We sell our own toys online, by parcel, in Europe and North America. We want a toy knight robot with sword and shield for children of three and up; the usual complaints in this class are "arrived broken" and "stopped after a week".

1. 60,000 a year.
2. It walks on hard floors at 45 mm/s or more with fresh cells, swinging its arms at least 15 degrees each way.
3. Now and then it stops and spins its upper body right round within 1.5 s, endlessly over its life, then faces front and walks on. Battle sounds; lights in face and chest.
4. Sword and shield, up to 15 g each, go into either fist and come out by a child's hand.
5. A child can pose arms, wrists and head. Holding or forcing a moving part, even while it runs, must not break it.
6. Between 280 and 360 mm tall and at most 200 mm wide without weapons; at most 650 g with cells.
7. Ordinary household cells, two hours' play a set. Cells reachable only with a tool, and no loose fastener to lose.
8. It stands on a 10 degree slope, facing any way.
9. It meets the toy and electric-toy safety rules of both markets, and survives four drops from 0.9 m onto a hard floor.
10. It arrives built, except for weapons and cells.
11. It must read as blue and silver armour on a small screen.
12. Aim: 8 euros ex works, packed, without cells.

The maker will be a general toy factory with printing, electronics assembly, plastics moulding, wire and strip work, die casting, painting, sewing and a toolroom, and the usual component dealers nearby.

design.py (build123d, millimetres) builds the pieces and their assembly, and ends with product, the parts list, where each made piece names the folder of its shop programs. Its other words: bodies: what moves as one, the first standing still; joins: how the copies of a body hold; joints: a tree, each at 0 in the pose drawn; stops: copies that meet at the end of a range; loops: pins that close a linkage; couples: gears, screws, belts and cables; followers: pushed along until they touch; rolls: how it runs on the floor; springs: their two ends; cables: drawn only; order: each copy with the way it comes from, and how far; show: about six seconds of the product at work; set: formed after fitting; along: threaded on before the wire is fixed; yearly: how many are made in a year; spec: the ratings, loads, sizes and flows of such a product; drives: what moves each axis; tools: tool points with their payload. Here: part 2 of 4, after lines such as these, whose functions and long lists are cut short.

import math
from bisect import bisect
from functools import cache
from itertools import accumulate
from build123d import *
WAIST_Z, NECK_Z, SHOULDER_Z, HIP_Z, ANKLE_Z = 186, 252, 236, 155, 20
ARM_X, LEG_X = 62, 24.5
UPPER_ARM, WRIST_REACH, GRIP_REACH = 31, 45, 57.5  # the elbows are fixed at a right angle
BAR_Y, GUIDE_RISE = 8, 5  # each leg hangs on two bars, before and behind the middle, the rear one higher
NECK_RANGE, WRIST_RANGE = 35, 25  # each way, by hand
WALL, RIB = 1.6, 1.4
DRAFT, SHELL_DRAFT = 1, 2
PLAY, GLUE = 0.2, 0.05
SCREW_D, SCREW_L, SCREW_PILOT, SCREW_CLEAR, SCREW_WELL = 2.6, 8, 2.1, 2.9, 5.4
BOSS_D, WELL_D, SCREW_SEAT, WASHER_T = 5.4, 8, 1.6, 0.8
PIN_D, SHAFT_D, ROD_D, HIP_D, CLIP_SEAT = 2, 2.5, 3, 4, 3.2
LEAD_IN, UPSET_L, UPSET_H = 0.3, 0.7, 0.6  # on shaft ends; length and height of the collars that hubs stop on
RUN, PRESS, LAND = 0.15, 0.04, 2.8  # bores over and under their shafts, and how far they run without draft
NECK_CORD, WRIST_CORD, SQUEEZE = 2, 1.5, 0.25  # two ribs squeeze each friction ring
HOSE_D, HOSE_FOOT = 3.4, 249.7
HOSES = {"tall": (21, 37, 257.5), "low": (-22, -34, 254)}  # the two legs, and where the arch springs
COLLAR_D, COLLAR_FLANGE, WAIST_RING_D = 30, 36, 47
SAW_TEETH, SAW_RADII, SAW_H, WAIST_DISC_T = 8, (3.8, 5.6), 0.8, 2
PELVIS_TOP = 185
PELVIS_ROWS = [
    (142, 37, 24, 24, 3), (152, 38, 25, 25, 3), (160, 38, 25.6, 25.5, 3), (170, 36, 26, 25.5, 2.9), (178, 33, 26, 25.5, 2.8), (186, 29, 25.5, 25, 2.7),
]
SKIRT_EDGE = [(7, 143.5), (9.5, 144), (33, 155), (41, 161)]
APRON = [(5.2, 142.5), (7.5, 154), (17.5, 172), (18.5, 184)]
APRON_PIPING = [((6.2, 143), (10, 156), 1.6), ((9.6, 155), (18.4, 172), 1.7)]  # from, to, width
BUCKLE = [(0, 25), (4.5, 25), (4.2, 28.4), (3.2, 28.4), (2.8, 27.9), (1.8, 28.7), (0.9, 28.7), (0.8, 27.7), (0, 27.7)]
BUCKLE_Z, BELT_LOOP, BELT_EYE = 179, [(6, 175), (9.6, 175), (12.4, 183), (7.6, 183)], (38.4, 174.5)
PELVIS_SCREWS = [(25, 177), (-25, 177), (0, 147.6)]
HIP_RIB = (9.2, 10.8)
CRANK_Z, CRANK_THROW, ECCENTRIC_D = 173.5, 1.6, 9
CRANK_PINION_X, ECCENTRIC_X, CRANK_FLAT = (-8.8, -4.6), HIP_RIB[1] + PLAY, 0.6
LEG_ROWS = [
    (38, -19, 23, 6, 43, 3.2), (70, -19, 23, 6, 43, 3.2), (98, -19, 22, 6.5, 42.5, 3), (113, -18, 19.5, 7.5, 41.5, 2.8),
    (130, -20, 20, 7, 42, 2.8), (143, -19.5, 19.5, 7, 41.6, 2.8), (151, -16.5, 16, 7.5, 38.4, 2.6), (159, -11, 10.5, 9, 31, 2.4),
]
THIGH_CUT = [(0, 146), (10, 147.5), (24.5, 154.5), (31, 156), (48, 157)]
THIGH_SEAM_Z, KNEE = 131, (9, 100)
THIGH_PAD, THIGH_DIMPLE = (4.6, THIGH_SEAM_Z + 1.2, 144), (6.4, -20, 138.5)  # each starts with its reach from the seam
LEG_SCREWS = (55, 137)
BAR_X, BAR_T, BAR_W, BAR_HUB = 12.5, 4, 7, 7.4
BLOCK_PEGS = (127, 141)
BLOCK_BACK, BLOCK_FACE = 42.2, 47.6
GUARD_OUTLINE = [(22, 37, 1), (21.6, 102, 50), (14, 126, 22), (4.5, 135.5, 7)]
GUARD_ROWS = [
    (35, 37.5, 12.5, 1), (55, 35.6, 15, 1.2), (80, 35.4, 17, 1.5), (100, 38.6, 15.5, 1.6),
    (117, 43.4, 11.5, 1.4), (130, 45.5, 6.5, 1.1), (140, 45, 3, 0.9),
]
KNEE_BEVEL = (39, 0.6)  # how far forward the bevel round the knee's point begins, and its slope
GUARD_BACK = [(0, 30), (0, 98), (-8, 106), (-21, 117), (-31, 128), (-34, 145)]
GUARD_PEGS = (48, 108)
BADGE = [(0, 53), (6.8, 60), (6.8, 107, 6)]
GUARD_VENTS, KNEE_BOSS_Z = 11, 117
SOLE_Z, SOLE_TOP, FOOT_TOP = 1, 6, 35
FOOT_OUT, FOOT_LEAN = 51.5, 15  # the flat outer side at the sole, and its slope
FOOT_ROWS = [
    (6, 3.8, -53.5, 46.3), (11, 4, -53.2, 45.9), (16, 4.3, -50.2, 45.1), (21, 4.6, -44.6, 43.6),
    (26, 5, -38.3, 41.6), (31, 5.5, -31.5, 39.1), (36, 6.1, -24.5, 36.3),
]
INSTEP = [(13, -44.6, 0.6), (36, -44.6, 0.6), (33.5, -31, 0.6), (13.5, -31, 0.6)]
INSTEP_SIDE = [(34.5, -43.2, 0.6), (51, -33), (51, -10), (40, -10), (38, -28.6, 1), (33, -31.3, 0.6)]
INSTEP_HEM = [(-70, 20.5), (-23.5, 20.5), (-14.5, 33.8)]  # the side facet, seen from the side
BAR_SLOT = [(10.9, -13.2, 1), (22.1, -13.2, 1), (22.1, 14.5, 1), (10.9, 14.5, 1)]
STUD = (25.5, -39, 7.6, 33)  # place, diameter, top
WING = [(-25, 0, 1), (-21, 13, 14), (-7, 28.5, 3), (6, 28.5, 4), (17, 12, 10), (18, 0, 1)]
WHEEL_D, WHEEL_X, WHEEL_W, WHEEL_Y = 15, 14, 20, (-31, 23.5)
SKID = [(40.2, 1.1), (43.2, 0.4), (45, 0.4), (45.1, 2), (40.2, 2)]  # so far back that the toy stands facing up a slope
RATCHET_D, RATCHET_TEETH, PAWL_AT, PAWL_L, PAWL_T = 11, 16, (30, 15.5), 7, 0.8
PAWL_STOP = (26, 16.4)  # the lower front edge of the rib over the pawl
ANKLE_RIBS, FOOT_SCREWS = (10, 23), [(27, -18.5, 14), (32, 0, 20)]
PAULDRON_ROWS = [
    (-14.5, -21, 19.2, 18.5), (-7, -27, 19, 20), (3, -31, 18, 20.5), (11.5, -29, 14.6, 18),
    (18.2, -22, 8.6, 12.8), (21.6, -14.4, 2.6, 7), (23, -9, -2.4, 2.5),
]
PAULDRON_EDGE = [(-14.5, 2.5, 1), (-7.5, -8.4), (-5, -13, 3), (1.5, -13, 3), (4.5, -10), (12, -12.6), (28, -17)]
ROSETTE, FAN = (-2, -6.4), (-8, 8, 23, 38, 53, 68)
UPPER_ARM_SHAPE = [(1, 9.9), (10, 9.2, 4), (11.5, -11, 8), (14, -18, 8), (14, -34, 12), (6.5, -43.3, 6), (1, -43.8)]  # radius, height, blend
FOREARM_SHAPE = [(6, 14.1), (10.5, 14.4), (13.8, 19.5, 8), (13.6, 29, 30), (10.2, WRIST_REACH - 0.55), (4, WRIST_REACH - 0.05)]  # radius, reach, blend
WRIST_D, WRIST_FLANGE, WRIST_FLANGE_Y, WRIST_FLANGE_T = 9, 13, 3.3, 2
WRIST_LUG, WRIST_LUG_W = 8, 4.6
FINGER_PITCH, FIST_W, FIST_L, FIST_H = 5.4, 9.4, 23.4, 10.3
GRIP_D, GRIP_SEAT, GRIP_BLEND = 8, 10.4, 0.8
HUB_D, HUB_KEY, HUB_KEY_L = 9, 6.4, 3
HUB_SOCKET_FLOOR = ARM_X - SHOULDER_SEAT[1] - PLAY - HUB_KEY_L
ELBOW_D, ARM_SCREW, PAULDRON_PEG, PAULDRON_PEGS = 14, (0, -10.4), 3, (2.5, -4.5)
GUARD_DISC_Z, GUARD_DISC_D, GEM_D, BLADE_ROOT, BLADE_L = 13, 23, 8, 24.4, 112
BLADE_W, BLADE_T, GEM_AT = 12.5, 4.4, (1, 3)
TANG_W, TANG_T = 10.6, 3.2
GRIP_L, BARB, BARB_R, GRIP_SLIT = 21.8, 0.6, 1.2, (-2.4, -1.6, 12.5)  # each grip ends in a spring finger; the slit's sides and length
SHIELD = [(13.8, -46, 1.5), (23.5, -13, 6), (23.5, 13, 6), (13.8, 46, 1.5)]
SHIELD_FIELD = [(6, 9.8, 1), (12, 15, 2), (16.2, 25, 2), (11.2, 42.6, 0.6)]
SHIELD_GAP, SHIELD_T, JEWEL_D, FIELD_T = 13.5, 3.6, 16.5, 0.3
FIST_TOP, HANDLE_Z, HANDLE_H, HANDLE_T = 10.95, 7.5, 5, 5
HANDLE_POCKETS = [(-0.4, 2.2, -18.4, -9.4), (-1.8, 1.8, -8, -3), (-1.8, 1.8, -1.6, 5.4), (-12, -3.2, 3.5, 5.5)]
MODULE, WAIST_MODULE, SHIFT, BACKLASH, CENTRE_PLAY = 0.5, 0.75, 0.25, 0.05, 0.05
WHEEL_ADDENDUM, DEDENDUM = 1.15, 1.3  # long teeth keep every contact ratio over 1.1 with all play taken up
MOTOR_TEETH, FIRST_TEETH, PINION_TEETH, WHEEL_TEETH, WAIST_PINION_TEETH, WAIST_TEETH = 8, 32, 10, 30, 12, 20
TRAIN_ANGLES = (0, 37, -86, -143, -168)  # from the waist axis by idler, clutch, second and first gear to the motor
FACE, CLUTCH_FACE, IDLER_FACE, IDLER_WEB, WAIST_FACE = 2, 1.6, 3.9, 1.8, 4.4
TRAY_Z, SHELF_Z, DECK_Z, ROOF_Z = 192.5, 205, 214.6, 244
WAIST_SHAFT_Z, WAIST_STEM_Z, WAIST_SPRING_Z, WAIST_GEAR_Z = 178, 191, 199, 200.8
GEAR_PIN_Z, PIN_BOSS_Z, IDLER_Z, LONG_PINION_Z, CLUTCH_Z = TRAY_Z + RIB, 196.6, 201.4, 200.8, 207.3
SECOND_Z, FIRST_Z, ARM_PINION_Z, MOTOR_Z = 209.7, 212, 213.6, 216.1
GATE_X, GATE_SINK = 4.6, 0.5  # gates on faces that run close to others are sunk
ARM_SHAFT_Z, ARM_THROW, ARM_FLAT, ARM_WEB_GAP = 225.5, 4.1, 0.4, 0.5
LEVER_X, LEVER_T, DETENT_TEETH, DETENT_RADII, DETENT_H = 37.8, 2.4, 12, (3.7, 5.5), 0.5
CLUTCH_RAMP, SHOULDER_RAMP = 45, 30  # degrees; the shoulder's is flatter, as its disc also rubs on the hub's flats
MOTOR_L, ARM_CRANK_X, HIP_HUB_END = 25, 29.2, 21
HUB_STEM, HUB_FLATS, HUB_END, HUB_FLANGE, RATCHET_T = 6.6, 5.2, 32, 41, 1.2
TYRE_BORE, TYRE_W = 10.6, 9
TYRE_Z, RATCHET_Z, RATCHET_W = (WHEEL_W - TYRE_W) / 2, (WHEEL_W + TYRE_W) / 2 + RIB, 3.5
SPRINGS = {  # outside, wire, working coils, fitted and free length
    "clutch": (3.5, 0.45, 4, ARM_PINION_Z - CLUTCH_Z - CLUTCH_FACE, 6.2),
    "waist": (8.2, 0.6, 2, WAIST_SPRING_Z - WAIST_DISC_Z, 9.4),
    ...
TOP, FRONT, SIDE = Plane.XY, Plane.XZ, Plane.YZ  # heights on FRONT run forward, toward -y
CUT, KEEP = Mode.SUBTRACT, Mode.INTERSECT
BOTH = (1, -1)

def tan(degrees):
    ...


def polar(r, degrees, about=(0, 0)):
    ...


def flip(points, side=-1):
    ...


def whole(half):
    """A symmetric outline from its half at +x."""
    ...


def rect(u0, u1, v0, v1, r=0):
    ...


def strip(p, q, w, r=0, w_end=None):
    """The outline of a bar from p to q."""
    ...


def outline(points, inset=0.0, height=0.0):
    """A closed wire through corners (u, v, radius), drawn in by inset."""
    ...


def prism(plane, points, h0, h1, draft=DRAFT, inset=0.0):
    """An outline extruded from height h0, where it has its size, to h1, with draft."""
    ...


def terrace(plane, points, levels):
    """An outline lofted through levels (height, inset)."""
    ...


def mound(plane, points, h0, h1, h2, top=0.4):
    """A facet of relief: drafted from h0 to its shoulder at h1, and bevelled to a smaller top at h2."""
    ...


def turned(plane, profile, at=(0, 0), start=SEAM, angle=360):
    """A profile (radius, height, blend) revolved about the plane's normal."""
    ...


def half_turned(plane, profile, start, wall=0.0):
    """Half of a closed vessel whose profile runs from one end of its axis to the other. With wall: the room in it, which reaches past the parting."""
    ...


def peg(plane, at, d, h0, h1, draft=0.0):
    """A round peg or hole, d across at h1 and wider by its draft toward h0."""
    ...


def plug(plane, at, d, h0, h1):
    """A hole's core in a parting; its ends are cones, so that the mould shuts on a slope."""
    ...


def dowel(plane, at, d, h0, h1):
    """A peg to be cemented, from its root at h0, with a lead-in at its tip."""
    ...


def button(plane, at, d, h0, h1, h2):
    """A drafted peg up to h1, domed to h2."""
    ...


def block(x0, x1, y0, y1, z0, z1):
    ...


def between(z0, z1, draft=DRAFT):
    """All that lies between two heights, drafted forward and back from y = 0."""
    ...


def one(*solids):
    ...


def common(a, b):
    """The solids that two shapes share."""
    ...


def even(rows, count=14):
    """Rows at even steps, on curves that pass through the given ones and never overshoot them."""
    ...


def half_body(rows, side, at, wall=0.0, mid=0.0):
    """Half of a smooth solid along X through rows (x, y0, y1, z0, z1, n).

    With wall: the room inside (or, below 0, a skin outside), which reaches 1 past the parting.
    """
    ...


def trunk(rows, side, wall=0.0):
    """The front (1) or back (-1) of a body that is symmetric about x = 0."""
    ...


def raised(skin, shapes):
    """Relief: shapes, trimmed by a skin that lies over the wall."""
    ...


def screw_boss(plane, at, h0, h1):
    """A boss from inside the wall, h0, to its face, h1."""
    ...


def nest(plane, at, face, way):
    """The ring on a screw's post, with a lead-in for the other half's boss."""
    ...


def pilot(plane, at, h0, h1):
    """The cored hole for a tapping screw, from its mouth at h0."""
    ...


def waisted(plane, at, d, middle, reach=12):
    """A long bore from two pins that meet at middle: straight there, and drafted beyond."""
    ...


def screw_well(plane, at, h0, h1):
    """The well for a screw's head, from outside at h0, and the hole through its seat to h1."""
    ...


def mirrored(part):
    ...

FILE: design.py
def hose(name):
    """A soft, ribbed arch."""
    a, b, spring = HOSES[name]
    r, core, pitch, lowest = abs(b - a) / 2, HOSE_D / 2 - 0.4, 1.5, NECK_Z + 0.8
    ribs = round(math.pi * r / pitch)
    bead = [(0, -0.45), (HOSE_D / 2, -0.3), (HOSE_D / 2, 0.3), (0, 0.45)]
    with BuildPart() as arch:
        add(Solid.revolve(Face(Wire.make_circle(core, Plane((a, 0, spring)))), 180, Axis(((a + b) / 2, 0, spring), (0, math.copysign(1, b - a), 0))))
        add([peg(TOP, (x, 0), d, HOSE_FOOT, top) for x in (a, b) for d, top in ((2 * core, spring), (HOSE_D + 0.4, HOSE_FOOT + 0.9))])
        add([
            Pos((a + b) / 2, 0, spring) * Rot(0, -180 * (k + 0.5) / ribs, 0) * turned(TOP, bead, (r, 0))
            for k in range(ribs) if polar(r, 180 * (k + 0.5) / ribs)[1] + spring > NECK_Z + 5 or abs(
                (a + b) / 2 + polar(r, 180 * (k + 0.5) / ribs)[0]
            ) > 28
        ])
        add([Pos(b, 0, lowest + k * pitch) * turned(TOP, bead) for k in range(round((spring - lowest) / pitch))])
    return arch.part


def make_tall_hose():
    return hose("tall")


def make_low_hose():
    return hose("low")


# ======== Pelvis
@cache
def pelvis_skin(side, wall=0.0):
    return trunk(PELVIS_ROWS, side, wall)


@cache
def pelvis_body(side, wall=0.0):
    return common(pelvis_skin(side, wall), between(130, PELVIS_TOP - wall, 0.6))[0]


def below_skirt(side):
    return prism(FRONT, whole([(45, 130), *reversed(SKIRT_EDGE)]), -side, side * 35, -0.6)


def hip_rod_at(side):
    """Where the front (1) or rear (-1) hip rod lies."""
    return -side * BAR_Y, HIP_Z + GUIDE_RISE * (side < 0)


def collar_seat():
    return [
        plug(TOP, (0, 0), COLLAR_D + 0.1, PELVIS_TOP - 3, PELVIS_TOP + 1),
        block(-2.05, 2.05, -COLLAR_D / 2 - 2.2, COLLAR_D / 2 + 2.2, PELVIS_TOP - 3, PELVIS_TOP + 1),
    ]


def pelvis_half(side, reliefs):
    """The shell, with the ribs that bear crankshaft and hip rods."""
    a, b = HIP_RIB
    with BuildPart() as pelvis:
        add(pelvis_body(side))
        add(reliefs)
        add([prism(FRONT, strip((s * 33.2, 173), (s * 38, 174.4), 3.4), 0, side * 3, 3) for s in BOTH])
        add([peg(FRONT, at, 5.8, 0, side * 4, 3) for at in whole([BELT_EYE])])
        add([pelvis_body(side, WALL), *(peg(FRONT, at, 2, side * 5, -side, DRAFT) for at in whole([BELT_EYE]))], mode=CUT)
        inner = [prism(FRONT, rect(s * a, s * b, HIP_Z - 5, CRANK_Z + 5), 0, side * 30, -0.5) for s in BOTH]
        inner.append(prism(FRONT, rect(-5.4, 5.4, SKIRT_EDGE[0][1] + 0.6, SKIRT_EDGE[0][1] + 1.9), 0, side * 30, -0.5))
        inner += [screw_boss(FRONT, at, 30, 0) if side > 0 else peg(FRONT, at, WELL_D, -30, 0, 0.5) for at in PELVIS_SCREWS]
        add(raised(pelvis_body(side, WALL / 2), inner))
        if side < 0:
            add([nest(FRONT, at, 0, 1) for at in PELVIS_SCREWS[:2]])
        # Each rod lies at the bottom of a slot in one half, and a tongue of the other keeps it there
        slot, own, other = (HIP_D + RUN) / 2, hip_rod_at(side), hip_rod_at(-side)
        add([block(-14, 14, side, own[0], own[1] - slot, own[1] + slot), peg(SIDE, own, 2 * slot, -14, 14)], mode=CUT)
        add([prism(FRONT, rect(s * a, s * b, other[1] - slot + 0.1, other[1] + slot - 0.1), side * 0.5, -side * (BAR_Y - slot), 0.7) for s in BOTH])
        add([peg(SIDE, (0, CRANK_Z), HIP_D + RUN, -14, 14), *collar_seat(), below_skirt(side)], mode=CUT)
        add([pilot(FRONT, at, -1, 14) if side > 0 else screw_well(FRONT, at, -30, 0) for at in PELVIS_SCREWS], mode=CUT)
    return pelvis.part


def make_pelvis_front():
    """Its two sides carry different reliefs."""
    apron = prism(FRONT, whole(APRON), 20, 34)
    right_slats = [prism(FRONT, strip((-20, z), (-33, z - 1), 1.5, 0.6), 8, 34) for z in (178.5, 174.8, 171)]
    left_slat = prism(FRONT, strip((19.8, 179), (29, 179), 1.5, 0.6), 12, 34)
    spanner = prism(FRONT, strip((-25, 166), (-20.4, 158.4), 2.4, 1), 16, 34)
    spanner_eye = turned(FRONT, rect(1.4, 3, 16, 34), (-19, 156))
    piping = [prism(FRONT, strip(*flip(ends, s), w), 18, 34) for *ends, w in APRON_PIPING for s in BOTH]
    belt, hem = prism(FRONT, whole([(10.5, 173.5, 1), (14, 183.6)]), 22, 34), prism(FRONT, rect(-7, 7, 153, 154.4), 20, 34)
    left_vents = [prism(FRONT, strip((26.5, z), (32.5, z + 1.2), 2, 0.9), 8, 34) for z in (172, 168, 164)]
    ribbed_hose = [peg(FRONT, (22, 171), 4.4, 16, 34), *(peg(FRONT, polar(12, a, (10.8, 167.4)), 2.3, 17, 34) for a in range(-76, 4, 13))]
    buckle = turned(FRONT, BUCKLE, (0, BUCKLE_Z))
    loops = [mound(FRONT, flip(BELT_LOOP, s), 25, 27.7, 28.2, 0.7) for s in BOTH]
    low = raised(pelvis_skin(1, -0.8), [apron, *right_slats, left_slat, spanner])
    high = raised(pelvis_skin(1, -1.6), [*piping, belt, hem, *left_vents, spanner_eye, *ribbed_hose])
    return pelvis_half(1, [*low, *high, buckle, *loops])


def make_pelvis_back():
    return pelvis_half(-1, raised(pelvis_skin(-1, -0.7), [prism(FRONT, whole([(5.8, 142.5), *APRON[1:]]), -20, -34)]))


# ======== Legs
@cache
def leg_skin(side, wall=0.0):
    """The outer (1) or inner (-1) half of the left leg."""
    rows = [
        (z + (k - 3.5) * 0.3 * bool(wall) * (k in (0, 7)), -back, -front, inner, outer, n)
        for k, (z, front, back, inner, outer, n) in enumerate(LEG_ROWS)
    ]
    return half_body(rows, side, Plane((0, 0, 0), (0, 0, 1), (1, 0, 0)), wall, LEG_X)


def above_thigh():
    return prism(FRONT, [*THIGH_CUT, (48, 170), (0, 170)], -30, 30, 0)


def guard_peg_holes():
    return [peg(FRONT, (LEG_X, z), 4.1, 15, 24) for z in GUARD_PEGS]


def leg_half(side):
    out = LEG_X + side * 22
    with BuildPart() as leg:
        add(leg_skin(side))
        add(above_thigh(), mode=CUT)
        # A pad, a dimple and a seam on the thigh, and the knee's disc
        add(raised(leg_skin(side, -0.8), [prism(SIDE, rect(-25, -15, *THIGH_PAD[1:]), LEG_X, LEG_X + side * THIGH_PAD[0])]))
        if side > 0:
            add(peg(SIDE, THIGH_DIMPLE[1:], 2.6, out, LEG_X + THIGH_DIMPLE[0], 0.6), mode=CUT)
        add(raised(leg_skin(side, -1.3), [turned(SIDE, rect(4.6, 7, LEG_X + side * 12, out), KNEE), peg(SIDE, KNEE, 5, LEG_X + side * 12, out)]))
        add(block(LEG_X - side, out, -30, 30, THIGH_SEAM_Z - 0.5, THIGH_SEAM_Z + 0.5).cut(leg_skin(side, 0.4)), mode=CUT)
        add(leg_skin(side, WALL - 0.1), mode=CUT)
        # The screws' bosses pass through the drive bar
        places = [(-BAR_Y, z) for z in LEG_SCREWS]
        if side > 0:
            add(raised(
                leg_skin(side, WALL / 2),
                [screw_boss(SIDE, at, out, LEG_X) for at in places] + [prism(SIDE, rect(-BAR_Y - 3, -BAR_Y + 3, 89.3, 90.7), LEG_X, out, -0.5)],
            ))
            add(prism(SIDE, rect(-BAR_Y - 3, -BAR_Y + 3, 89.3, 90.7), LEG_X, HIP_HUB_END + 0.1, 0.5))
            add([pilot(SIDE, at, LEG_X - 1, LEG_X + 14) for at in places] + [peg(SIDE, (0, z), 3.1, LEG_X + 12, out) for z in BLOCK_PEGS], mode=CUT)
        else:
            add(raised(leg_skin(side, WALL / 2), [
                turned(SIDE, [
                    (0, out), (WELL_D / 2 + 1, out), (WELL_D / 2 + 0.9, BAR_X - 0.1),
                    (WELL_D / 2 + 0.1, BAR_X - 0.1), (WELL_D / 2 - 0.05, LEG_X), (0, LEG_X),
                ], at)
                for at in places
            ]))
            add([nest(SIDE, at, LEG_X, 1) for at in places])
            add([screw_well(SIDE, at, out, LEG_X) for at in places], mode=CUT)
        add(guard_peg_holes(), mode=CUT)
    return leg.part


@cache
def make_left_leg_outer():
    return leg_half(1)


@cache
def make_left_leg_inner():
    return leg_half(-1)


def make_right_leg_outer():
    return mirrored(make_left_leg_outer())


def make_right_leg_inner():
    return mirrored(make_left_leg_inner())


@cache
def guard_face(wall=0.0):
    """The hollowed front of the shin guard, with its two bevels, about the leg's middle."""
    sections = [
        whole([(27, 6), (27, (27 - w) * slope + 1.4 - front), (w, 1.4 - front, 2.5), (0, -front - 0.3, 40)])
        for _, front, w, slope in even(GUARD_ROWS, 10)
    ]
    return Solid.make_loft([outline(points, wall, row[0]) for points, row in zip(sections, even(GUARD_ROWS, 10))])


@cache
def guard_body(wall=0.0):
    start, slope = KNEE_BEVEL
    edge = whole([(GUARD_OUTLINE[0][0], GUARD_OUTLINE[0][1] - 1.9 * bool(wall) - wall, GUARD_OUTLINE[0][2]), *GUARD_OUTLINE[1:]])
    return common(terrace(FRONT, edge, [(-2, wall), (36, wall + 0.9), (start, wall + 1), (start + 9, wall * 1.15 + 1 + 9 * slope)]), guard_face(wall))[0]


def behind_guard():
    return prism(SIDE, [*GUARD_BACK, (30, 145), (30, 30)], -50, 50, 0)


def guard_vents():
    pitch, middle = 2.5, 82
    reach = [(k * pitch, 4.6 - 0.11 * k * k) for k in range(-(GUARD_VENTS // 2), GUARD_VENTS // 2 + 1)]
    return [block(s * 9.4, s * (9.4 + long), -30, -42, middle + z - 0.6, middle + z + 0.6) for s in BOTH for z, long in reach]


def make_shin_guard():
    with BuildPart() as guard:
        add(guard_body())
        add([guard_body(WALL - 0.1), behind_guard()], mode=CUT)
        add(turned(FRONT, rect(3.6, 5.8, 38, 50), (0, KNEE_BOSS_Z)).cut(guard_face(0.6)), mode=CUT)
        add(button(FRONT, (0, KNEE_BOSS_Z), 6.4, 42, 44, 45))
        add(guard_vents(), mode=CUT)
        # Hollow pegs into the leg's seam
        add(raised(guard_face(WALL / 2), [turned(FRONT, [(0, 16.5), (2, 16.5), (2, 19.3), (2.6, 19.3), (2.9, 46), (0, 46)], (0, z)) for z in GUARD_PEGS]))
        add([peg(FRONT, (0, z), 1.8, 16, 33, 0.5) for z in GUARD_PEGS], mode=CUT)
    return guard.part


def make_shin_badge():
    with BuildPart() as badge:
        add(raised(Pos(0, -1.3, 0) * guard_face(), [prism(FRONT, whole(BADGE), 30, 46, 0)]))
        add(Pos(0, -0.1, 0) * guard_face(), mode=CUT)
    return badge.part


def hip_block(points, trim, inward):
    """A hollow block on the left thigh, with two pegs."""
    with BuildPart() as box:
        add(terrace(SIDE, points, [(BLOCK_BACK, 0), (BLOCK_FACE - 1, 0.2), (BLOCK_FACE, 1.1)]))
        add(trim)
        add([prism(SIDE, points, BLOCK_BACK - 1, BLOCK_FACE - WALL, inset=WALL), *inward], mode=CUT)
        add([dowel(SIDE, (0, z), 3, BLOCK_FACE - 1, BLOCK_BACK - 3.2) for z in BLOCK_PEGS])
    return box.part


def make_hip_pouch():
    ribs = [mound(SIDE, rect(-5.5, 5.5, z - 1, z + 1, 0.8), BLOCK_FACE - 1, BLOCK_FACE + 0.3, BLOCK_FACE + 0.7, 0.75) for z in (127, 131, 135, 139)]
    flap = mound(SIDE, rect(-9.4, 9.4, 143, 152.4, 2), BLOCK_BACK, BLOCK_FACE, BLOCK_FACE + 0.9, 0.8)
    return hip_block(rect(-8.5, 8.5, 123.4, 151, 2.5), [*ribs, flap], [])


def make_hip_pistol():
    points = [(-6, 111, 2), (3.6, 111, 2), (5, 135, 2), (13, 139, 2), (13, 148, 2), (4, 153.5, 1.5), (-6, 153.5, 1.5)]
    trim = [mound(SIDE, rect(-4.6, 2.4, 127, 145, 1), BLOCK_FACE - 1, BLOCK_FACE + 1.4, BLOCK_FACE + 2, 0.75)]
    trim += [button(SIDE, (-1.2, z), 7.6, BLOCK_FACE - 1, BLOCK_FACE + 2, BLOCK_FACE + 3.8) for z in (116.5, 148)]
    return mirrored(hip_block(points, trim, [peg(SIDE, (-1.2, z), 4.2, BLOCK_FACE - 3, BLOCK_FACE + 1.6, 3) for z in (116.5, 148)]))


# ======== Feet
def foot_plan(z, inner, toe, heel):
    outer = FOOT_OUT - (z - SOLE_TOP) * tan(FOOT_LEAN)
    return [(inner, toe, 13 - 0.2 * z), (outer, toe, 24 - 0.45 * z), (outer, heel, 14 - 0.15 * z), (inner, heel, 11)]


@cache
def foot_skin(wall=0.0):
    rows = FOOT_ROWS if not wall else [(SOLE_TOP - 1, *FOOT_ROWS[0][1:]), *FOOT_ROWS[1:]]
    slopes = [0, 0.45, 1.05, 1.35, 1.35, 1.35, 1.35]
    return Solid.make_loft([
        outline(foot_plan(z, inner, toe + wall * (math.hypot(1, slope) - 1), heel), wall, z) for (z, inner, toe, heel), slope in zip(rows, slopes)
    ])


@cache
def foot_body(wall=0.0):
    return common(foot_skin(wall), block(0, 60, -60, 50, 0, FOOT_TOP - wall))[0]


def ankle_pin_at(side):
    y, z = hip_rod_at(side)
    return y, z - HIP_Z + ANKLE_Z


def foot_seats(step):
    """Outline and parting height of the ribs that bear axles, pawl and ankle pins; they step up behind the rear axle."""
    rear = WHEEL_Y[1]
    sides = (WHEEL_X - PLAY - RIB / 2 - 0.1, WHEEL_X + WHEEL_W + PLAY + RIB / 2 + 0.1)
    seats = [(rect(x - RIB / 2, x + RIB / 2, y - 3.5, y + step), WHEEL_D / 2) for x in sides for y in WHEEL_Y]
    seats += [(rect(x - RIB / 2, x + RIB / 2, rear + step - 0.2, PAWL_AT[0] + 2.6), PAWL_AT[1]) for x in sides]
    return seats + [(rect(x - RIB / 2, x + RIB / 2, -s * BAR_Y - 3.1, -s * BAR_Y + 3.1), ankle_pin_at(s)[1]) for x in ANKLE_RIBS for s in BOTH]


def foot_bores():
    bores = [
        peg(SIDE, (y, WHEEL_D / 2), PIN_D + RUN, WHEEL_X - 3, WHEEL_X + WHEEL_W + 3) for y in WHEEL_Y
    ] + [peg(SIDE, PAWL_AT, 1.95, WHEEL_X - 3, WHEEL_X + WHEEL_W + 3)]
    return bores + [peg(SIDE, ankle_pin_at(s), ROD_D + RUN, ANKLE_RIBS[0] - 1.8, ANKLE_RIBS[1] + 2) for s in BOTH]


@cache
def make_left_foot():
    with BuildPart() as foot:
        add(foot_body())
        add(raised(foot_skin(-0.6), [prism(TOP, [(13, -45.6, 0.5), (14.5, -51.2, 5), (33, -51.2, 6), (38, -45.6, 0.5)], 12, 26, 0)]))  # toe cap
        add(foot_body(WALL - 0.1), mode=CUT)
        inner = [
            prism(TOP, points, z + 0.05, FOOT_TOP + 5, -0.5) for points, z in foot_seats(2.6)
        ] + [screw_boss(TOP, (x, y), FOOT_TOP + 5, z) for x, y, z in FOOT_SCREWS]
        stop_y, stop_z = PAWL_STOP
        inner.append(prism(TOP, rect(WHEEL_X - 1, WHEEL_X + WHEEL_W + 1, stop_y, stop_y + 1.2), stop_z, FOOT_TOP + 5, -0.5))
        add(raised(foot_body(WALL / 2), inner))
        add(prism(TOP, BAR_SLOT, FOOT_TOP + 1, FOOT_TOP - 2, 0), mode=CUT)
        add(foot_bores() + [pilot(TOP, (x, y), z - 1, z + 13) for x, y, z in FOOT_SCREWS] + [peg(TOP, STUD[:2], 3.1, 20, 34)], mode=CUT)
    return foot.part


def make_right_foot():
    return mirrored(make_left_foot())


@cache
def make_left_sole():
    plan = foot_plan(*FOOT_ROWS[0])
    with BuildPart() as sole:
        add(terrace(TOP, plan, [(SOLE_TOP, 0), (SOLE_Z + 1.2, 0.3), (SOLE_Z, 1.4)]))
        add(prism(TOP, rect(FOOT_OUT - 1.4, FOOT_OUT + 3.8, WING[0][0], WING[-1][0], 1.5), SOLE_TOP, SOLE_TOP - 3.4, 3))
        add(prism(SIDE, SKID, WHEEL_X + TYRE_Z + 0.8, WHEEL_X + TYRE_Z + TYRE_W - 0.8, 0))
        add(prism(TOP, plan, SOLE_TOP + 1, SOLE_Z + 1.5, 3, 1.8), mode=CUT)
        add([prism(TOP, points, z - 0.05, SOLE_Z + 1, -0.5) for points, z in foot_seats(3.2)])
        add([peg(TOP, (x, y), WELL_D, SOLE_Z + 1, z, 0.5) for x, y, z in FOOT_SCREWS])
        add([nest(TOP, (x, y), z, 1) for x, y, z in FOOT_SCREWS])
        add([block(WHEEL_X - 0.05, WHEEL_X + WHEEL_W + 0.05, y - 6.6, y + 6.6, 0, SOLE_Z + 1.6) for y in WHEEL_Y], mode=CUT)
        add(foot_bores() + [screw_well(TOP, (x, y), 0, z) for x, y, z in FOOT_SCREWS], mode=CUT)
    return sole.part


def make_right_sole():
    return mirrored(make_left_sole())


@cache
def make_left_instep_plate():
    x, y, d, top = STUD
    with BuildPart() as plate:
        add(raised(foot_skin(-1.8), [prism(TOP, INSTEP, 12, 40, 0)]))
        add(raised(foot_skin(-1.3), common(prism(TOP, INSTEP_SIDE, 8, 40, 0), prism(SIDE, [*INSTEP_HEM, (-70, INSTEP_HEM[-1][1])], 0, 60, 0))))
        add(turned(TOP, [
            (0, 21), (d / 2 + 0.2, 21), (d / 2, top - 0.5), (d / 2 - 0.5, top), (d / 2 - 1.4, top), (d / 2 - 1.6, top - 4), (0, top - 4),
        ], (x, y)))
        add(Pos(0.1, -0.1, 0.14) * foot_skin(), mode=CUT)
        add(dowel(TOP, (x, y), 3, 28, 22))
    return plate.part


def make_right_instep_plate():
    return mirrored(make_left_instep_plate())


@cache
def make_left_ankle_wing():
    """The plate on the foot's outer side, with a rolled front edge and a rivet."""
    with BuildPart() as wing:
        add(terrace(SIDE, WING, [(0, 0), (1.5, 0.1), (2.2, 0.9)]))
        add(mound(SIDE, [(-24.6, 0.3, 1), (-20.6, 13, 12), (-9, 25.8, 1), (-6.5, 23.5, 1), (-16.4, 11.5, 10), (-19.6, 0.3, 1)], 1, 3.1, 3.9, 0.85))
        add(turned(SIDE, [(0, 1), (3, 1), (2.8, 3.8), (1.5, 3.8), (1.3, 2.6), (0, 2.6)], (-2, 24)))
    return wing.part


def make_right_ankle_wing():
    return mirrored(make_left_ankle_wing())


# ======== Arms
@cache
def pauldron_skin(wall=0.0):
    """The front half of the left shoulder armour."""
    rows = [(x, low, high, -deep, deep, 2.3) for x, low, high, deep in PAULDRON_ROWS]
    rows = rows[:-1] if wall > 0.5 else rows
    return half_body([
        (rows[0][0] - 2 - abs(wall), *rows[0][1:]),
        *rows[1:-1],
        (rows[-1][0] - wall * (0.4 if wall > 0.5 else 1), *rows[-1][1:]),
    ], 1, FRONT, wall)


def pauldron_outline():
    return prism(FRONT, [*PAULDRON_EDGE, (28, 25), (PAULDRON_ROWS[0][0], 25)], -2, 30, 0)


def pauldron_notch():
    return peg(TOP, (0, 0), 4.6, 18, 24)


@cache
def make_pauldron_a():
    """Front of the left shoulder, and back of the right."""
    inner = PAULDRON_ROWS[0][0]
    bands = [
        [(inner - 1, -3), (inner + 2.6, -3), (inner + 2.8, 24), (inner - 1, 24)],
        [(-8.4, -7.6), (-5.4, -3.4), (-7.2, 6, 20), (-6.6, 24), (-9.4, 24), (-10, 4, 20)],
    ]
    fan = [[polar(5.4, a - 3, ROSETTE), polar(34, a - 2.4, ROSETTE), polar(34, a + 6.7, ROSETTE), polar(5.4, a + 6, ROSETTE)] for a in FAN]
    with BuildPart() as armour:
        add(pauldron_skin())
        add(raised(pauldron_skin(-1.1), [prism(FRONT, points, 0, 26, 0.6) for points in bands + fan]))
        add(raised(
            pauldron_skin(-1.8),
            [turned(FRONT, rect(4.2, 5.8, 14, 26), ROSETTE)] + [
                prism(FRONT, [polar(3.2, a + turn, ROSETTE) for a in (-75, -40, 0, 40, 75)], 14, 26) for turn in (125, 305)
            ],
        ))
        add(pauldron_skin(WALL - 0.1), mode=CUT)
        add(pauldron_outline(), mode=KEEP)
        add(raised(pauldron_skin(WALL / 2), [dowel(FRONT, (0, z), PAULDRON_PEG, 26, 8.6) for z in PAULDRON_PEGS]))  # into the upper arm's seam
        add(pauldron_notch(), mode=CUT)
    return armour.part


def make_pauldron_b():
    """Back of the left shoulder, and front of the right."""
    return mirrored(make_pauldron_a())


def upper_arm_body(side, wall=0.0):
    """The half at +x (1) or -x (-1), with the stub that the forearm closes on."""
    rear = FOREARM_SHAPE[0][1]
    r, inside = ELBOW_D / 2, rear + WALL + 0.12
    stub = [(10, 8), (10, rear - 0.2), (r, rear), (r, inside), (r + 1.7, inside + 0.13), (r + 1.7, inside + 1.3), (r - WALL / 2, inside + 1.5)]
    stub = stub if not wall else [(10, 4), (10, rear - 0.2), (r, rear), (r, rear + 6)]
    return one(half_turned(TOP, UPPER_ARM_SHAPE, -90 * side, wall), half_turned(FRONT.shift_origin((0, 0, -UPPER_ARM)), stub, -90 * side, wall))


def pauldron_peg_holes():
    return [peg(FRONT, (0, z), PAULDRON_PEG + 0.1, s * 7, s * 13) for z in PAULDRON_PEGS for s in BOTH]


def upper_arm_half(side):
    """Both halves have a socket for the shoulder hub, so that they serve either arm."""
    floor, face = HUB_SOCKET_FLOOR, HUB_SOCKET_FLOOR + HUB_KEY_L
    with BuildPart() as arm:
        add(upper_arm_body(side))
        add(peg(SIDE, (0, 0), 13, side * 7, side * face, DRAFT))
        add([upper_arm_body(side, WALL), peg(SIDE, (0, 0), SCREW_WELL + 0.4, side * 5, side * (floor - SCREW_SEAT))], mode=CUT)
        add([
            prism(SIDE, rect(-HUB_KEY / 2, HUB_KEY / 2, -HUB_KEY / 2, HUB_KEY / 2, 0.4), side * floor, side * (face + 1), -0.5, -GLUE),
            peg(SIDE, (0, 0), SCREW_CLEAR, side * 5, side * face),
        ], mode=CUT)
        add(raised(upper_arm_body(side, WALL / 2), [screw_boss(SIDE, ARM_SCREW, 16, 0) if side > 0 else peg(SIDE, ARM_SCREW, WELL_D, -16, 0, 0.5)]))
        if side < 0:
            add(nest(SIDE, ARM_SCREW, 0, 1))
        add(pilot(SIDE, ARM_SCREW, -1, 9) if side > 0 else screw_well(SIDE, ARM_SCREW, -16, 0), mode=CUT)
        add(pauldron_peg_holes(), mode=CUT)
    return arm.part


def make_upper_arm_a():
    return upper_arm_half(1)


def make_upper_arm_b():
    return upper_arm_half(-1)


def forearm_body(wall=0.0):
    return half_turned(FRONT, FOREARM_SHAPE, -90, wall)


def forearm_holes():
    rear, front = FOREARM_SHAPE[0][1], FOREARM_SHAPE[-1][1]
    return [peg(FRONT, (0, 0), ELBOW_D + 0.1, rear - 1, rear + 3), peg(FRONT, (0, 0), WRIST_D + PLAY, front - 2.5, front + 1)]


def make_forearm_half():
    """Two of them, one turned over, make a forearm."""
    front, flange = 0.9 - WRIST_REACH, WRIST_FLANGE_Y - WRIST_REACH
    corner = polar(WRIST_LUG_W / 2, WRIST_RANGE, polar(WRIST_LUG, 90 - WRIST_RANGE))[0]
    stop = prism(SIDE, rect(front, flange + WRIST_FLANGE_T, -14, 14), corner, 14, -0.6).cut(peg(FRONT, (0, 0), WRIST_FLANGE + 0.6, 30, 50))
    pad = prism(SIDE, rect(front, flange - WRIST_CORD * (1 - SQUEEZE), -1.2, 1.2), 4, 14, -0.6)
    with BuildPart() as arm:
        add(forearm_body())
        add(forearm_body(WALL), mode=CUT)
        # Peg and socket, the wrist's stop and the rib on its friction ring
        add(raised(forearm_body(WALL / 2), [peg(SIDE, (-27, s * 10.4), 4.6, 14, 0, 0.5) for s in BOTH] + [stop, pad]))
        add(dowel(SIDE, (-27, 10.4), 2, 0.5, -2.5))
        add([peg(SIDE, (-27, -10.4), 2.1, -1, 3), *forearm_holes()], mode=CUT)
    return arm.part


def fist_room(side, wall=WALL):
    return one(
        terrace(
            SIDE,
            rect(-FIST_L + 0.8, 0, -FIST_H, FIST_H, 3.4),
            [(-side, wall), (side * 5, wall + 0.2), (side * (FIST_W - 1.1 - wall), wall + 1.8)],
        ),
        peg(FRONT, (0, 0), WRIST_D - 2 * wall, 3, -7),
    )


def barb_at(y=0.0):
    return 0, y - GRIP_D / 2 - BARB + BARB_R


def grip_hole():
    """Countersunk for the grip's blend, and with a notch at its lower end for the barb."""
    y, low = WRIST_REACH - GRIP_REACH, FIST_TOP - GRIP_L
    notch = turned(TOP, [(0, -14), (BARB_R + 0.1, -14), (BARB_R + 0.1, low + 0.95), (0.5, low + 1.65), (0, low + 1.65)], barb_at(y))
    r, mouth = (GRIP_D + PLAY) / 2, GRIP_D / 2 + GRIP_BLEND - 0.1
    return one(turned(TOP, [(0, -14), (r, -14), (r, FIST_TOP - GRIP_BLEND), (mouth, FIST_TOP), (mouth, 14), (0, 14)], (0, y)), notch)


def fist_half(side):
    """The outer (1) or inner (-1) half of the left fist, about the wrist."""
    flange, post = WRIST_FLANGE_Y, (-19.4, 0)
    levels = lambda *pairs: [(side * h, inset) for h, inset in pairs]
    with BuildPart() as fist:
        add(terrace(SIDE, rect(-FIST_L + 1.6, -1.5, -FIST_H, FIST_H, 3.4), levels((0, 0), (5.6, 0.2), (FIST_W - 1.8, 1.1), (FIST_W - 0.8, 2.4))))
        add(half_turned(FRONT, [
            (WRIST_FLANGE / 2, -flange - WRIST_FLANGE_T), (WRIST_FLANGE / 2, -flange),
            (WRIST_D / 2, -flange), (WRIST_D / 2, 0), (9.4, 0.1, 0.8), (9.8, 3.6, 1), (7.6, 5),
        ], -90 * side))
        add(block(0, side * WRIST_LUG_W / 2, flange, flange + WRIST_FLANGE_T, WRIST_FLANGE / 2 - 1, WRIST_LUG))
        for k in range(4):
            z = (k - 1.5) * FINGER_PITCH
            add(terrace(
                SIDE,
                rect(-FIST_L, -7.5 - (side < 0) * abs(k - 1.5), z - 2.85, z + 2.85, 2.4),
                levels((0, 0), (5.4, 0.2), (FIST_W - 1.3, 0.8), (FIST_W, 1.9)),
            ))
        if side < 0:
            add(terrace(SIDE, strip((-4.5, 4.4), (-16, 7.8), 5.4, 2.4), levels((6.4, 0), (FIST_W, 0.3), (FIST_W + 0.9, 1.5))))  # thumb
        # The crease at the knuckles
        add(prism(
            TOP,
            [(side * (FIST_W - 0.7), -17.5), (side * (FIST_W + 0.6), -16.3), (side * (FIST_W + 0.6), -18.7)],
            -13,
            4.9 if side < 0 else 13,
            0,
        ), mode=CUT)
        add([fist_room(side), grip_hole()], mode=CUT)
        # Peg and socket
        add(peg(SIDE, post, 4.2, side * (FIST_W - 2), 0, 0.5))
        if side > 0:
            add(dowel(SIDE, post, 2, 0.5, -2.5))
        else:
            add(peg(SIDE, post, 2.1, 1, -5.4), mode=CUT)
    return fist.part


@cache
def make_left_fist_back():
    return fist_half(1)


@cache
def make_left_fist_palm():
    return fist_half(-1)


def make_right_fist_back():
    return mirrored(make_left_fist_back())


def make_right_fist_palm():
    return mirrored(make_left_fist_palm())


# ======== Sword and shield
HILT = SIDE.shift_origin((0, 0, GUARD_DISC_Z))


def barb_section():
    """Ramps of 35 and 50 degrees, so that it goes in and out by hand."""
    return [(0.55, -GRIP_L), (BARB_R, 0.9 - GRIP_L), (0.55, 1.45 - GRIP_L)]

def grip_section(top):
    """A blend leads the peg into the seat that rests on the fist."""
    return [(GRIP_D / 2 - 0.6, -GRIP_L), (GRIP_D / 2, 1 - GRIP_L), (GRIP_D / 2, 0, GRIP_BLEND), (GRIP_SEAT / 2, 0), (GRIP_SEAT / 2, top)]


def grip_slit():
    a, b, length = GRIP_SLIT
    return one(*(prism(SIDE, rect(a, b, -GRIP_L - 1, length - GRIP_L, 0.3), 0, s * GRIP_D, -0.6) for s in BOTH))


def hilt_room(wall=WALL):
    return turned(HILT, [
        (0, -1), (GUARD_DISC_D / 2 - wall, -1), (GUARD_DISC_D / 2 - wall - 0.2, 4), (GUARD_DISC_D / 2 - wall - 2.2, 7 - wall), (0, 7 - wall),
    ])


def tang_slot():
    return block(-1, TANG_T / 2 + GLUE, -TANG_W / 2 - GLUE, TANG_W / 2 + GLUE, GUARD_DISC_Z, BLADE_ROOT + 1)


@cache
def make_hilt_a():
    mouth = BLADE_ROOT - GUARD_DISC_Z
    with BuildPart() as hilt:
        add(turned(HILT, [(0, 0), (GUARD_DISC_D / 2, 0), (GUARD_DISC_D / 2 - 0.2, 4.6), (GUARD_DISC_D / 2 - 2.6, 7, 1), (0, 7)]))
        add(half_turned(TOP, grip_section(3.6), -90))
        add(Pos(*barb_at()) * half_turned(TOP, barb_section(), -90))
        # The mouth for the blade, and the ribbed spur
        add(terrace(HILT, rect(-8.6, 8.6, mouth - 5.4, mouth, 1), [(0, 0), (3.4, 0.1), (4.2, 0.8)]))
        add(terrace(HILT, [(-8, -8), (-14, -7, 1), (-18.5, 0, 1), (-18.5, 9.5, 1.5), (-8, 9.5)], [(0, 0), (2.2, 0.1), (2.8, 0.7)]))
        add([mound(HILT, strip((-11.8, z), (-11.8 - long, z), 1.5), 2, 3, 3.4, 0.8) for z, long in ((-4.4, 2.6), (-1.8, 4.2), (0.8, 5.4))])
        add(mound(HILT, [(-6.2, -6.4), (-2.6, -7.8), (0.8, -3.2), (-4.6, 1), (-8.2, -1.6)], 6, 7.4, 7.9, 0.7))
        add([hilt_room(), tang_slot(), grip_slit(), peg(HILT, GEM_AT, GEM_D + 0.1, 9, 6.5)], mode=CUT)
        add(turned(HILT, [(0, 6), (2.3, 6), (2.2, TANG_T / 2 + GLUE), (1.45, TANG_T / 2 + GLUE), (1.4, 0), (0, 0)], GEM_AT))  # through the tang
    return hilt.part


def make_hilt_b():
    return mirrored(make_hilt_a())


def make_hilt_gem():
    with BuildPart() as gem:
        add(button(TOP, (0, 0), GEM_D - 0.1, 0, 0.8, 1.8))
    return gem.part


def make_blade():
    """Rippled like a flame, with a round tip."""
    ripples, root, eye = 24, BLADE_ROOT + GLUE, GUARD_DISC_Z + GEM_AT[1]
    rows = [
        (
            root + (BLADE_L - 12) * k / ripples,
            BLADE_W / 2 * (1 - 0.26 * k / ripples) - 0.35 * (k % 2),
            BLADE_T / 2 * (1 - 0.15 * k / ripples) - 0.15 * (k % 2),
        )
        for k in range(ripples + 1)
    ]
    rows += [(root + BLADE_L - back, w, t) for back, w, t in ((6, 3.7, 1.7), (2, 2.4, 1.4), (0.4, 1.4, 1), (0, 0.7, 0.7))]
    with BuildPart() as blade:
        add(Solid.make_loft([outline(whole([(t * 0.35, -w), (t, -w * 0.62), (t, w * 0.62), (t * 0.35, w)]), 0, z) for z, w, t in rows], ruled=True))
        # The tang and its eye
        add(prism(SIDE, [(-TANG_W / 2, eye - 5, 3), (TANG_W / 2, eye - 5, 3), (TANG_W / 2, root), (-TANG_W / 2, root)], -TANG_T / 2, TANG_T / 2, 0))
        add(peg(HILT, GEM_AT, 3, -2, 2), mode=CUT)
    return blade.part


def field_outline(side):
    return [(x, side * z, r) for x, z, r in whole(SHIELD_FIELD)]


def make_shield():
    """About the middle of its back."""
    edge = SHIELD[1][0]
    with BuildPart() as shield:
        add(terrace(FRONT, whole(SHIELD), [(0, 0), (SHIELD_T - 0.8, 0.1), (SHIELD_T, 0.8)]))
        add([
            mound(FRONT, strip((s * (edge + 0.4), way * 6.5), (s * (edge - 1.4), way * 17.5), 5, 1.8), 0, SHIELD_T, SHIELD_T + 0.8, 0.7)
            for s in BOTH for way in BOTH
        ])
        add(turned(FRONT, [
            (0, 2), (JEWEL_D / 2 + 1.2, 2), (JEWEL_D / 2 + 0.8, SHIELD_T + 0.9),
            (JEWEL_D / 2 + 0.1, SHIELD_T + 0.9), (JEWEL_D / 2 + GLUE, SHIELD_T), (0, SHIELD_T),
        ]))
        add([
            prism(FRONT, field_outline(s), SHIELD_T + 1, SHIELD_T - FIELD_T, 0, -0.1).cut(peg(FRONT, (0, 0), JEWEL_D + 2.4, 0, 6)) for s in BOTH
        ], mode=CUT)
        add([
            prism(FRONT, whole(SHIELD), -1, SHIELD_T - 2, inset=WALL),
            *(block(s * 15, s * 21.4, 1, -6, z - 0.7, z + 0.7) for s in BOTH for z in (-3, 0, 3)),
        ], mode=CUT)
        # The socket for the handle
        add(prism(FRONT, rect(-HANDLE_T / 2 - RIB, HANDLE_T / 2 + RIB, HANDLE_Z - RIB, HANDLE_Z + HANDLE_H + RIB, 0.6), SHIELD_T - 1.5, -2.4))
        add(block(-HANDLE_T / 2 - GLUE, HANDLE_T / 2 + GLUE, 3, 2 - SHIELD_T, HANDLE_Z - GLUE, HANDLE_Z + HANDLE_H + GLUE), mode=CUT)
    return shield.part


def make_shield_jewel():
    with BuildPart() as jewel:
        add(button(FRONT, (0, 0), JEWEL_D - 0.1, 0, 1.2, 5))
        add(button(FRONT, (0, 0), JEWEL_D - 3.2, -1, 0.6, 3.5), mode=CUT)
    return jewel.part


def make_shield_handle():
    """A peg for the fist and an arm to the shield, about the top of the fist."""
    tip, seat = 2 - SHIELD_GAP - SHIELD_T, GRIP_SEAT / 2
    with BuildPart() as handle:
        add(turned(TOP, [(0, -GRIP_L), *grip_section(2.4), (0, 2.4)], start=90))
        add([Pos(*barb_at()) * half_turned(TOP, barb_section(), -90 * s) for s in BOTH])
        add(prism(SIDE, [(seat - 1.2, 2), (seat - 1.2, HANDLE_H + 2, 1.5), (tip, HANDLE_H + 2), (tip, 2)], -HANDLE_T / 2, HANDLE_T / 2, 0))
        add(grip_slit(), mode=CUT)
        # Cored out from both sides
        add([prism(SIDE, rect(*pocket, 0.6), s * 1.2, s * GRIP_D, -DRAFT) for s in BOTH for pocket in HANDLE_POCKETS], mode=CUT)
    return handle.part


# ======== Gears and shafts
def centres(a, b, module=MODULE):
    return module * (a + b) / 2 + CENTRE_PLAY


TRAIN = [(WAIST_TEETH, WAIST_PINION_TEETH, WAIST_MODULE), *[(WHEEL_TEETH, PINION_TEETH)] * 3, (FIRST_TEETH, MOTOR_TEETH)]
_, IDLER_AT, CLUTCH_AT, SECOND_AT, FIRST_AT, MOTOR_AT = accumulate(
    zip(TRAIN, TRAIN_ANGLES), lambda at, stage: polar(centres(*stage[0]), stage[1], at), initial=(0, 0),
)
ARM_SHAFT = (CLUTCH_AT[1], ARM_SHAFT_Z)  # y, z
CROWN_X, CROWN_WEB, CROWN_BACK = CLUTCH_AT[0] + MODULE * (PINION_TEETH / 2 + SHIFT), 2.1, 4.4
WAIST_CROWN_Z, WAIST_CROWN_WEB = CRANK_Z + WAIST_MODULE * (WAIST_PINION_TEETH / 2 + SHIFT), 2.8
GEAR_PIN_SEAT, CLUTCH_SEAT, ARM_PINION_L = SECOND_Z - FACE - 0.6, CLUTCH_Z - DETENT_H, 5.9


def teeth(count, shift, module=MODULE):
    """The section of a spur gear with involute teeth of 20 degrees; one of them points along +x."""
    pitch, addendum = module * count / 2, WHEEL_ADDENDUM if shift < 0 else 1
    base, root, tip = pitch * math.cos(math.radians(20)), pitch + (shift - DEDENDUM) * module, pitch + (shift + addendum) * module
    roll = lambda r: (lambda a: math.tan(a) - a)(math.acos(min(base / r, 1)))
    half = lambda r: math.degrees((module * (math.pi / 2 + 2 * shift * tan(20)) - BACKLASH) / 2 / pitch + roll(pitch) - roll(r))
    start = base if base > root + 0.05 else root
    flank = [start, (start + tip) / 2, tip]
    edges = []
    for k in range(count):
        at = lambda r, way, k=k: polar(r, 360 * k / count + way * half(r))
        edges += [Edge.make_line(at(root, -1), at(start, -1))] * (start > root) + [
            Edge.make_three_point_arc(*(at(r, -1) for r in flank)),
            Edge.make_line(at(tip, -1), at(tip, 1)),
        ]
        edges += [
            Edge.make_three_point_arc(*(at(r, 1) for r in flank[::-1]))
        ] + [Edge.make_line(at(start, 1), at(root, 1))] * (start > root) + [Edge.make_line(at(root, 1), at(root, -1, k + 1))]
    return Face(Wire(edges))


def face_teeth(count, r0, r1, z0, z1, root, tip, phase=0):
    """Teeth on a flat face, from z0 to z1; root and tip are their widths at r0 and r1."""
    sunk = z0 - math.copysign(0.1, z1 - z0)
    ends = [
        Wire.make_polygon([(r, -w / 2, sunk), (r, w / 2, sunk), (r, w / 2, z0), (r, t / 2, z1), (r, -t / 2, z1), (r, -w / 2, z0)])
        for r, w, t in zip((r0, r1), root, tip)
    ]
    tooth = Solid.make_loft(ends, ruled=True)
    return [tooth.rotate(Axis.Z, phase + 360 * k / count) for k in range(count)]


def ramp_teeth(count, r0, r1, z0, z1, ramp, phase=0):
    """Face teeth that ride over their mates under too much torque; ramp is their slope at the mean radius."""
    pitch = [2 * math.pi * r / count for r in (r0, r1)]
    share = abs(z1 - z0) / tan(ramp) / (sum(pitch) / 2)
    return face_teeth(count, r0, r1, z0, z1, *([p * (0.5 + way * share) - 0.08 for p in pitch] for way in BOTH), phase)


def saw_teeth(face):
    """Face teeth that rise anticlockwise and end in an upright flank."""
    ends = [
        Wire.make_polygon([(r, -w, face - 0.1), (r, w, face - 0.1), (r, w, face + SAW_H), (r, -w, face)])
        for r in SAW_RADII for w in [r * tan(180 / SAW_TEETH - 1.5)]
    ]
    tooth = Solid.make_loft(ends, ruled=True)
    return [tooth.rotate(Axis.Z, 360 * k / SAW_TEETH) for k in range(SAW_TEETH)]


def bore(d, z0, z1):
    """A hole with a lead-in at each end."""
    return turned(TOP, [(0, z0), (d / 2 + 0.2, z0), (d / 2, z0 + 0.3), (d / 2, z1 - 0.3), (d / 2 + 0.2, z1), (0, z1)])


def blind_bore(d, mouth, floor):
    """Its floor stops on the shaft's end."""
    return turned(TOP, [(0, mouth), (d / 2 + 0.2, mouth), (d / 2, mouth + math.copysign(0.3, floor - mouth)), (d / 2, floor), (0, floor)])


def keyed_bore(d, flat, length):
    """A press fit on a shaft's end, with the flat at -x."""
    x = flat - (d - PRESS) / 2
    return bore(d - PRESS, 0, length).cut(prism(FRONT, [(x - 0.1, 0), (x, 0.3), (x, length), (-d, length), (-d, 0)], -d, d, 0))


def gate_pocket(face):
    return peg(TOP, (GATE_X, 0), 3, face + 1, face - GATE_SINK, 10)


def make_motor_pinion():
    with BuildPart() as gear:
        extrude(teeth(MOTOR_TEETH, SHIFT), 4.8)
        add(blind_bore(PIN_D - PRESS, 0, 5), mode=CUT)
    return gear.part


def compound_gear(count, foot, hub):
    """A wheel with a pinion under it. It runs on a fixed pin, and stands on the pin's collar."""
    low = -FACE - 0.5
    with BuildPart() as gear:
        extrude(teeth(count, -SHIFT), FACE)
        extrude(teeth(PINION_TEETH, SHIFT), low)
        if hub:
            add([peg(TOP, (0, 0), 4, FACE, FACE + hub), peg(TOP, (0, 0), 3.8, low, low - foot)])
        add([waisted(TOP, (0, 0), PIN_D + RUN, 0), gate_pocket(FACE)], mode=CUT)
    return gear.part


def make_first_gear():
    return compound_gear(FIRST_TEETH, FIRST_Z - SECOND_Z, DECK_Z - FIRST_Z - FACE - 0.15)


def make_second_gear():
    return compound_gear(WHEEL_TEETH, 0, 0)


def make_clutch_gear():
    """Loose on its shaft; a spring presses its face teeth into those of the long pinion. They slip at 30 mN m, and it lifts clear under the second gear."""
    with BuildPart() as gear:
        extrude(teeth(WHEEL_TEETH, -SHIFT), CLUTCH_FACE)
        add(ramp_teeth(6, 2.2, 4, 0, -DETENT_H, CLUTCH_RAMP, 30))
        add([peg(TOP, (0, 0), PIN_D + RUN, -1, CLUTCH_FACE), gate_pocket(CLUTCH_FACE)], mode=CUT)
    return gear.part


def make_long_pinion():
    """Pressed on from below, until the shaft's collar lies in its recess."""
    top = CLUTCH_SEAT - LONG_PINION_Z
    with BuildPart() as gear:
        extrude(teeth(PINION_TEETH, SHIFT), top - 1.2)
        add(peg(TOP, (0, 0), 8.4, top - 1.2, top))
        add(ramp_teeth(6, 2.2, 4, top, top + DETENT_H, CLUTCH_RAMP))
        add([bore(PIN_D - PRESS, 0, top - UPSET_L), peg(TOP, (0, 0), PIN_D + 2 * UPSET_H + PLAY, top, top - UPSET_L)], mode=CUT)
    return gear.part


def make_arm_pinion():
    """Its hub is the clutch shaft's bearing in the deck."""
    with BuildPart() as gear:
        add(turned(TOP, [(0, 0), (3.9, 0), (3.9, 0.85), (3.3, 0.85), (3.3, 2.6), (0, 2.6)]))
        extrude(Pos(0, 0, 2.6) * teeth(PINION_TEETH, SHIFT), ARM_PINION_L - 2.6)
        add(blind_bore(PIN_D - PRESS, 0, ARM_PINION_L - 0.9), mode=CUT)
    return gear.part


def make_idler_gear():
    """It stands on a boss of the tray, under its pin's collar."""
    with BuildPart() as gear:
        extrude(teeth(WHEEL_TEETH, -SHIFT), IDLER_FACE)
        extrude(teeth(WAIST_PINION_TEETH, SHIFT, WAIST_MODULE), PIN_BOSS_Z + 0.1 - IDLER_Z)
        add(peg(TOP, (0, 0), 4, IDLER_FACE, GEAR_PIN_SEAT - UPSET_L - 0.15 - IDLER_Z))
        add([waisted(TOP, (0, 0), PIN_D + RUN, 0), turned(TOP, [(2.2, IDLER_WEB), (5.4, IDLER_WEB), (5.5, IDLER_FACE), (2.1, IDLER_FACE)])], mode=CUT)
    return gear.part


def make_waist_gear():
    """About its top. Its stem stops on the shaft's collar, and has two flats for the ratchet; the spring lies in the groove round it."""
    foot, seat, r = WAIST_STEM_Z - WAIST_GEAR_Z, WAIST_SPRING_Z - WAIST_GEAR_Z, HUB_STEM / 2
    with BuildPart() as gear:
        extrude(teeth(WAIST_TEETH, -SHIFT, WAIST_MODULE), -WAIST_FACE)
        add(peg(TOP, (0, 0), SPRINGS["waist"][0] + 0.6, foot, seat), mode=CUT)
        add(turned(TOP, [(0, foot), (r - 0.4, foot), (r - 0.08, foot + LEAD_IN), (r, seat), (0, seat)]))
        add([prism(TOP, rect(-5, 5, s * HUB_FLATS / 2, s * 5), -WAIST_FACE - 1, foot - 1, -0.6) for s in BOTH], mode=CUT)
        add([waisted(TOP, (0, 0), ROD_D - PRESS, foot / 2), blind_bore(ROD_D - PRESS, foot, foot + 1)], mode=CUT)
    return gear.part


def flatted_disc(radius, thickness):
    """A disc that slides on a stem with two flats."""
    with BuildPart() as disc:
        with BuildSketch():
            Circle(radius)
            with BuildSketch(mode=CUT):
                Circle((HUB_STEM + RUN) / 2)
                Rectangle(2 * HUB_STEM, HUB_FLATS + RUN, mode=KEEP)
        extrude(amount=thickness)
    return disc.part


def make_waist_ratchet():
    """It lets the waist shaft turn forward only."""
    with BuildPart() as disc:
        add(flatted_disc(SAW_RADII[1] + 0.6, WAIST_DISC_T))
        add(saw_teeth(WAIST_DISC_T))
    return disc.part


def make_waist_crown():
    """Its pitch plane is z = 0. The waist spring draws its hub against the collar, which sets the depth of the mesh."""
    root, back, floor = -DEDENDUM * WAIST_MODULE, WAIST_CROWN_Z - PELVIS_TOP, WAIST_CROWN_Z - WAIST_SHAFT_Z
    web = -WAIST_CROWN_WEB
    with BuildPart() as gear:
        add(turned(TOP, [(0, back), (3, back), (3.1, web), (8.85, web), (8.8, root), (2.9, root), (2.8, floor + 1.2), (0, floor + 1.2)]))
        add(face_teeth(WAIST_TEETH, 7.25, 8.7, root, WAIST_MODULE * 0.8, (1.3, 2.1), (0.55, 0.35), 180 / WAIST_TEETH))
        add(blind_bore(ROD_D - PRESS, back, floor), mode=CUT)
    return gear.part


def make_crank_pinion():
    face = CRANK_PINION_X[1] - CRANK_PINION_X[0]
    with BuildPart() as gear:
        extrude(teeth(WAIST_PINION_TEETH, SHIFT, WAIST_MODULE), face)
        add(bore(HIP_D - PRESS, 0, face), mode=CUT)
    return gear.part


def make_crown_gear():
    """Its pitch plane is z = 0."""
    root = -1.25 * MODULE
    with BuildPart() as gear:
        add(turned(TOP, [(0, -CROWN_BACK), (2.6, -CROWN_BACK), (2.7, -CROWN_WEB), (8.65, -CROWN_WEB), (8.6, root), (0, root)]))
        add(face_teeth(WHEEL_TEETH, 7.15, 8.55, root, MODULE * 0.9, (0.9, 1.32), (0.3, 0.16), 180 / WHEEL_TEETH))
        add(bore(SHAFT_D - PRESS, -CROWN_BACK, root), mode=CUT)
    return gear.part


def make_arm_crank():
    """From the gear case's wall outward."""
    web = LEVER_X - ARM_WEB_GAP - ARM_CRANK_X
    with BuildPart() as crank:
        add(turned(TOP, [(0, 0), (2.6, 0), (2.7, web - 1.7), (5.85, web - 1.7), (5.8, web), (0, web)]))
        add(peg(TOP, (ARM_THROW, 0), ROD_D, web, web + ARM_WEB_GAP + LEVER_T))
        add(keyed_bore(SHAFT_D, ARM_FLAT, web), mode=CUT)
    return crank.part


LEVER_REACH = math.dist(ARM_SHAFT, (0, SHOULDER_Z))


def make_arm_lever():
    """Its fork lies at +x; its face teeth are the shoulder's detent."""
    slot, tip = ROD_D + RUN, LEVER_REACH + ARM_THROW + 1
    with BuildPart() as lever:
        with BuildSketch():
            Circle(6.6)
            Polygon((0, -5), (tip, -slot / 2 - 1.8), (tip, slot / 2 + 1.8), (0, 5), align=None)
            with Locations((LEVER_REACH + 4, 0)):
                SlotCenterToCenter(2 * ARM_THROW + 8.4, slot, mode=CUT)
            Circle((HUB_STEM + RUN) / 2, mode=CUT)
        extrude(amount=LEVER_T)
        add(ramp_teeth(DETENT_TEETH, *DETENT_RADII, 0, -DETENT_H, SHOULDER_RAMP, 180 / DETENT_TEETH))
    return lever.part
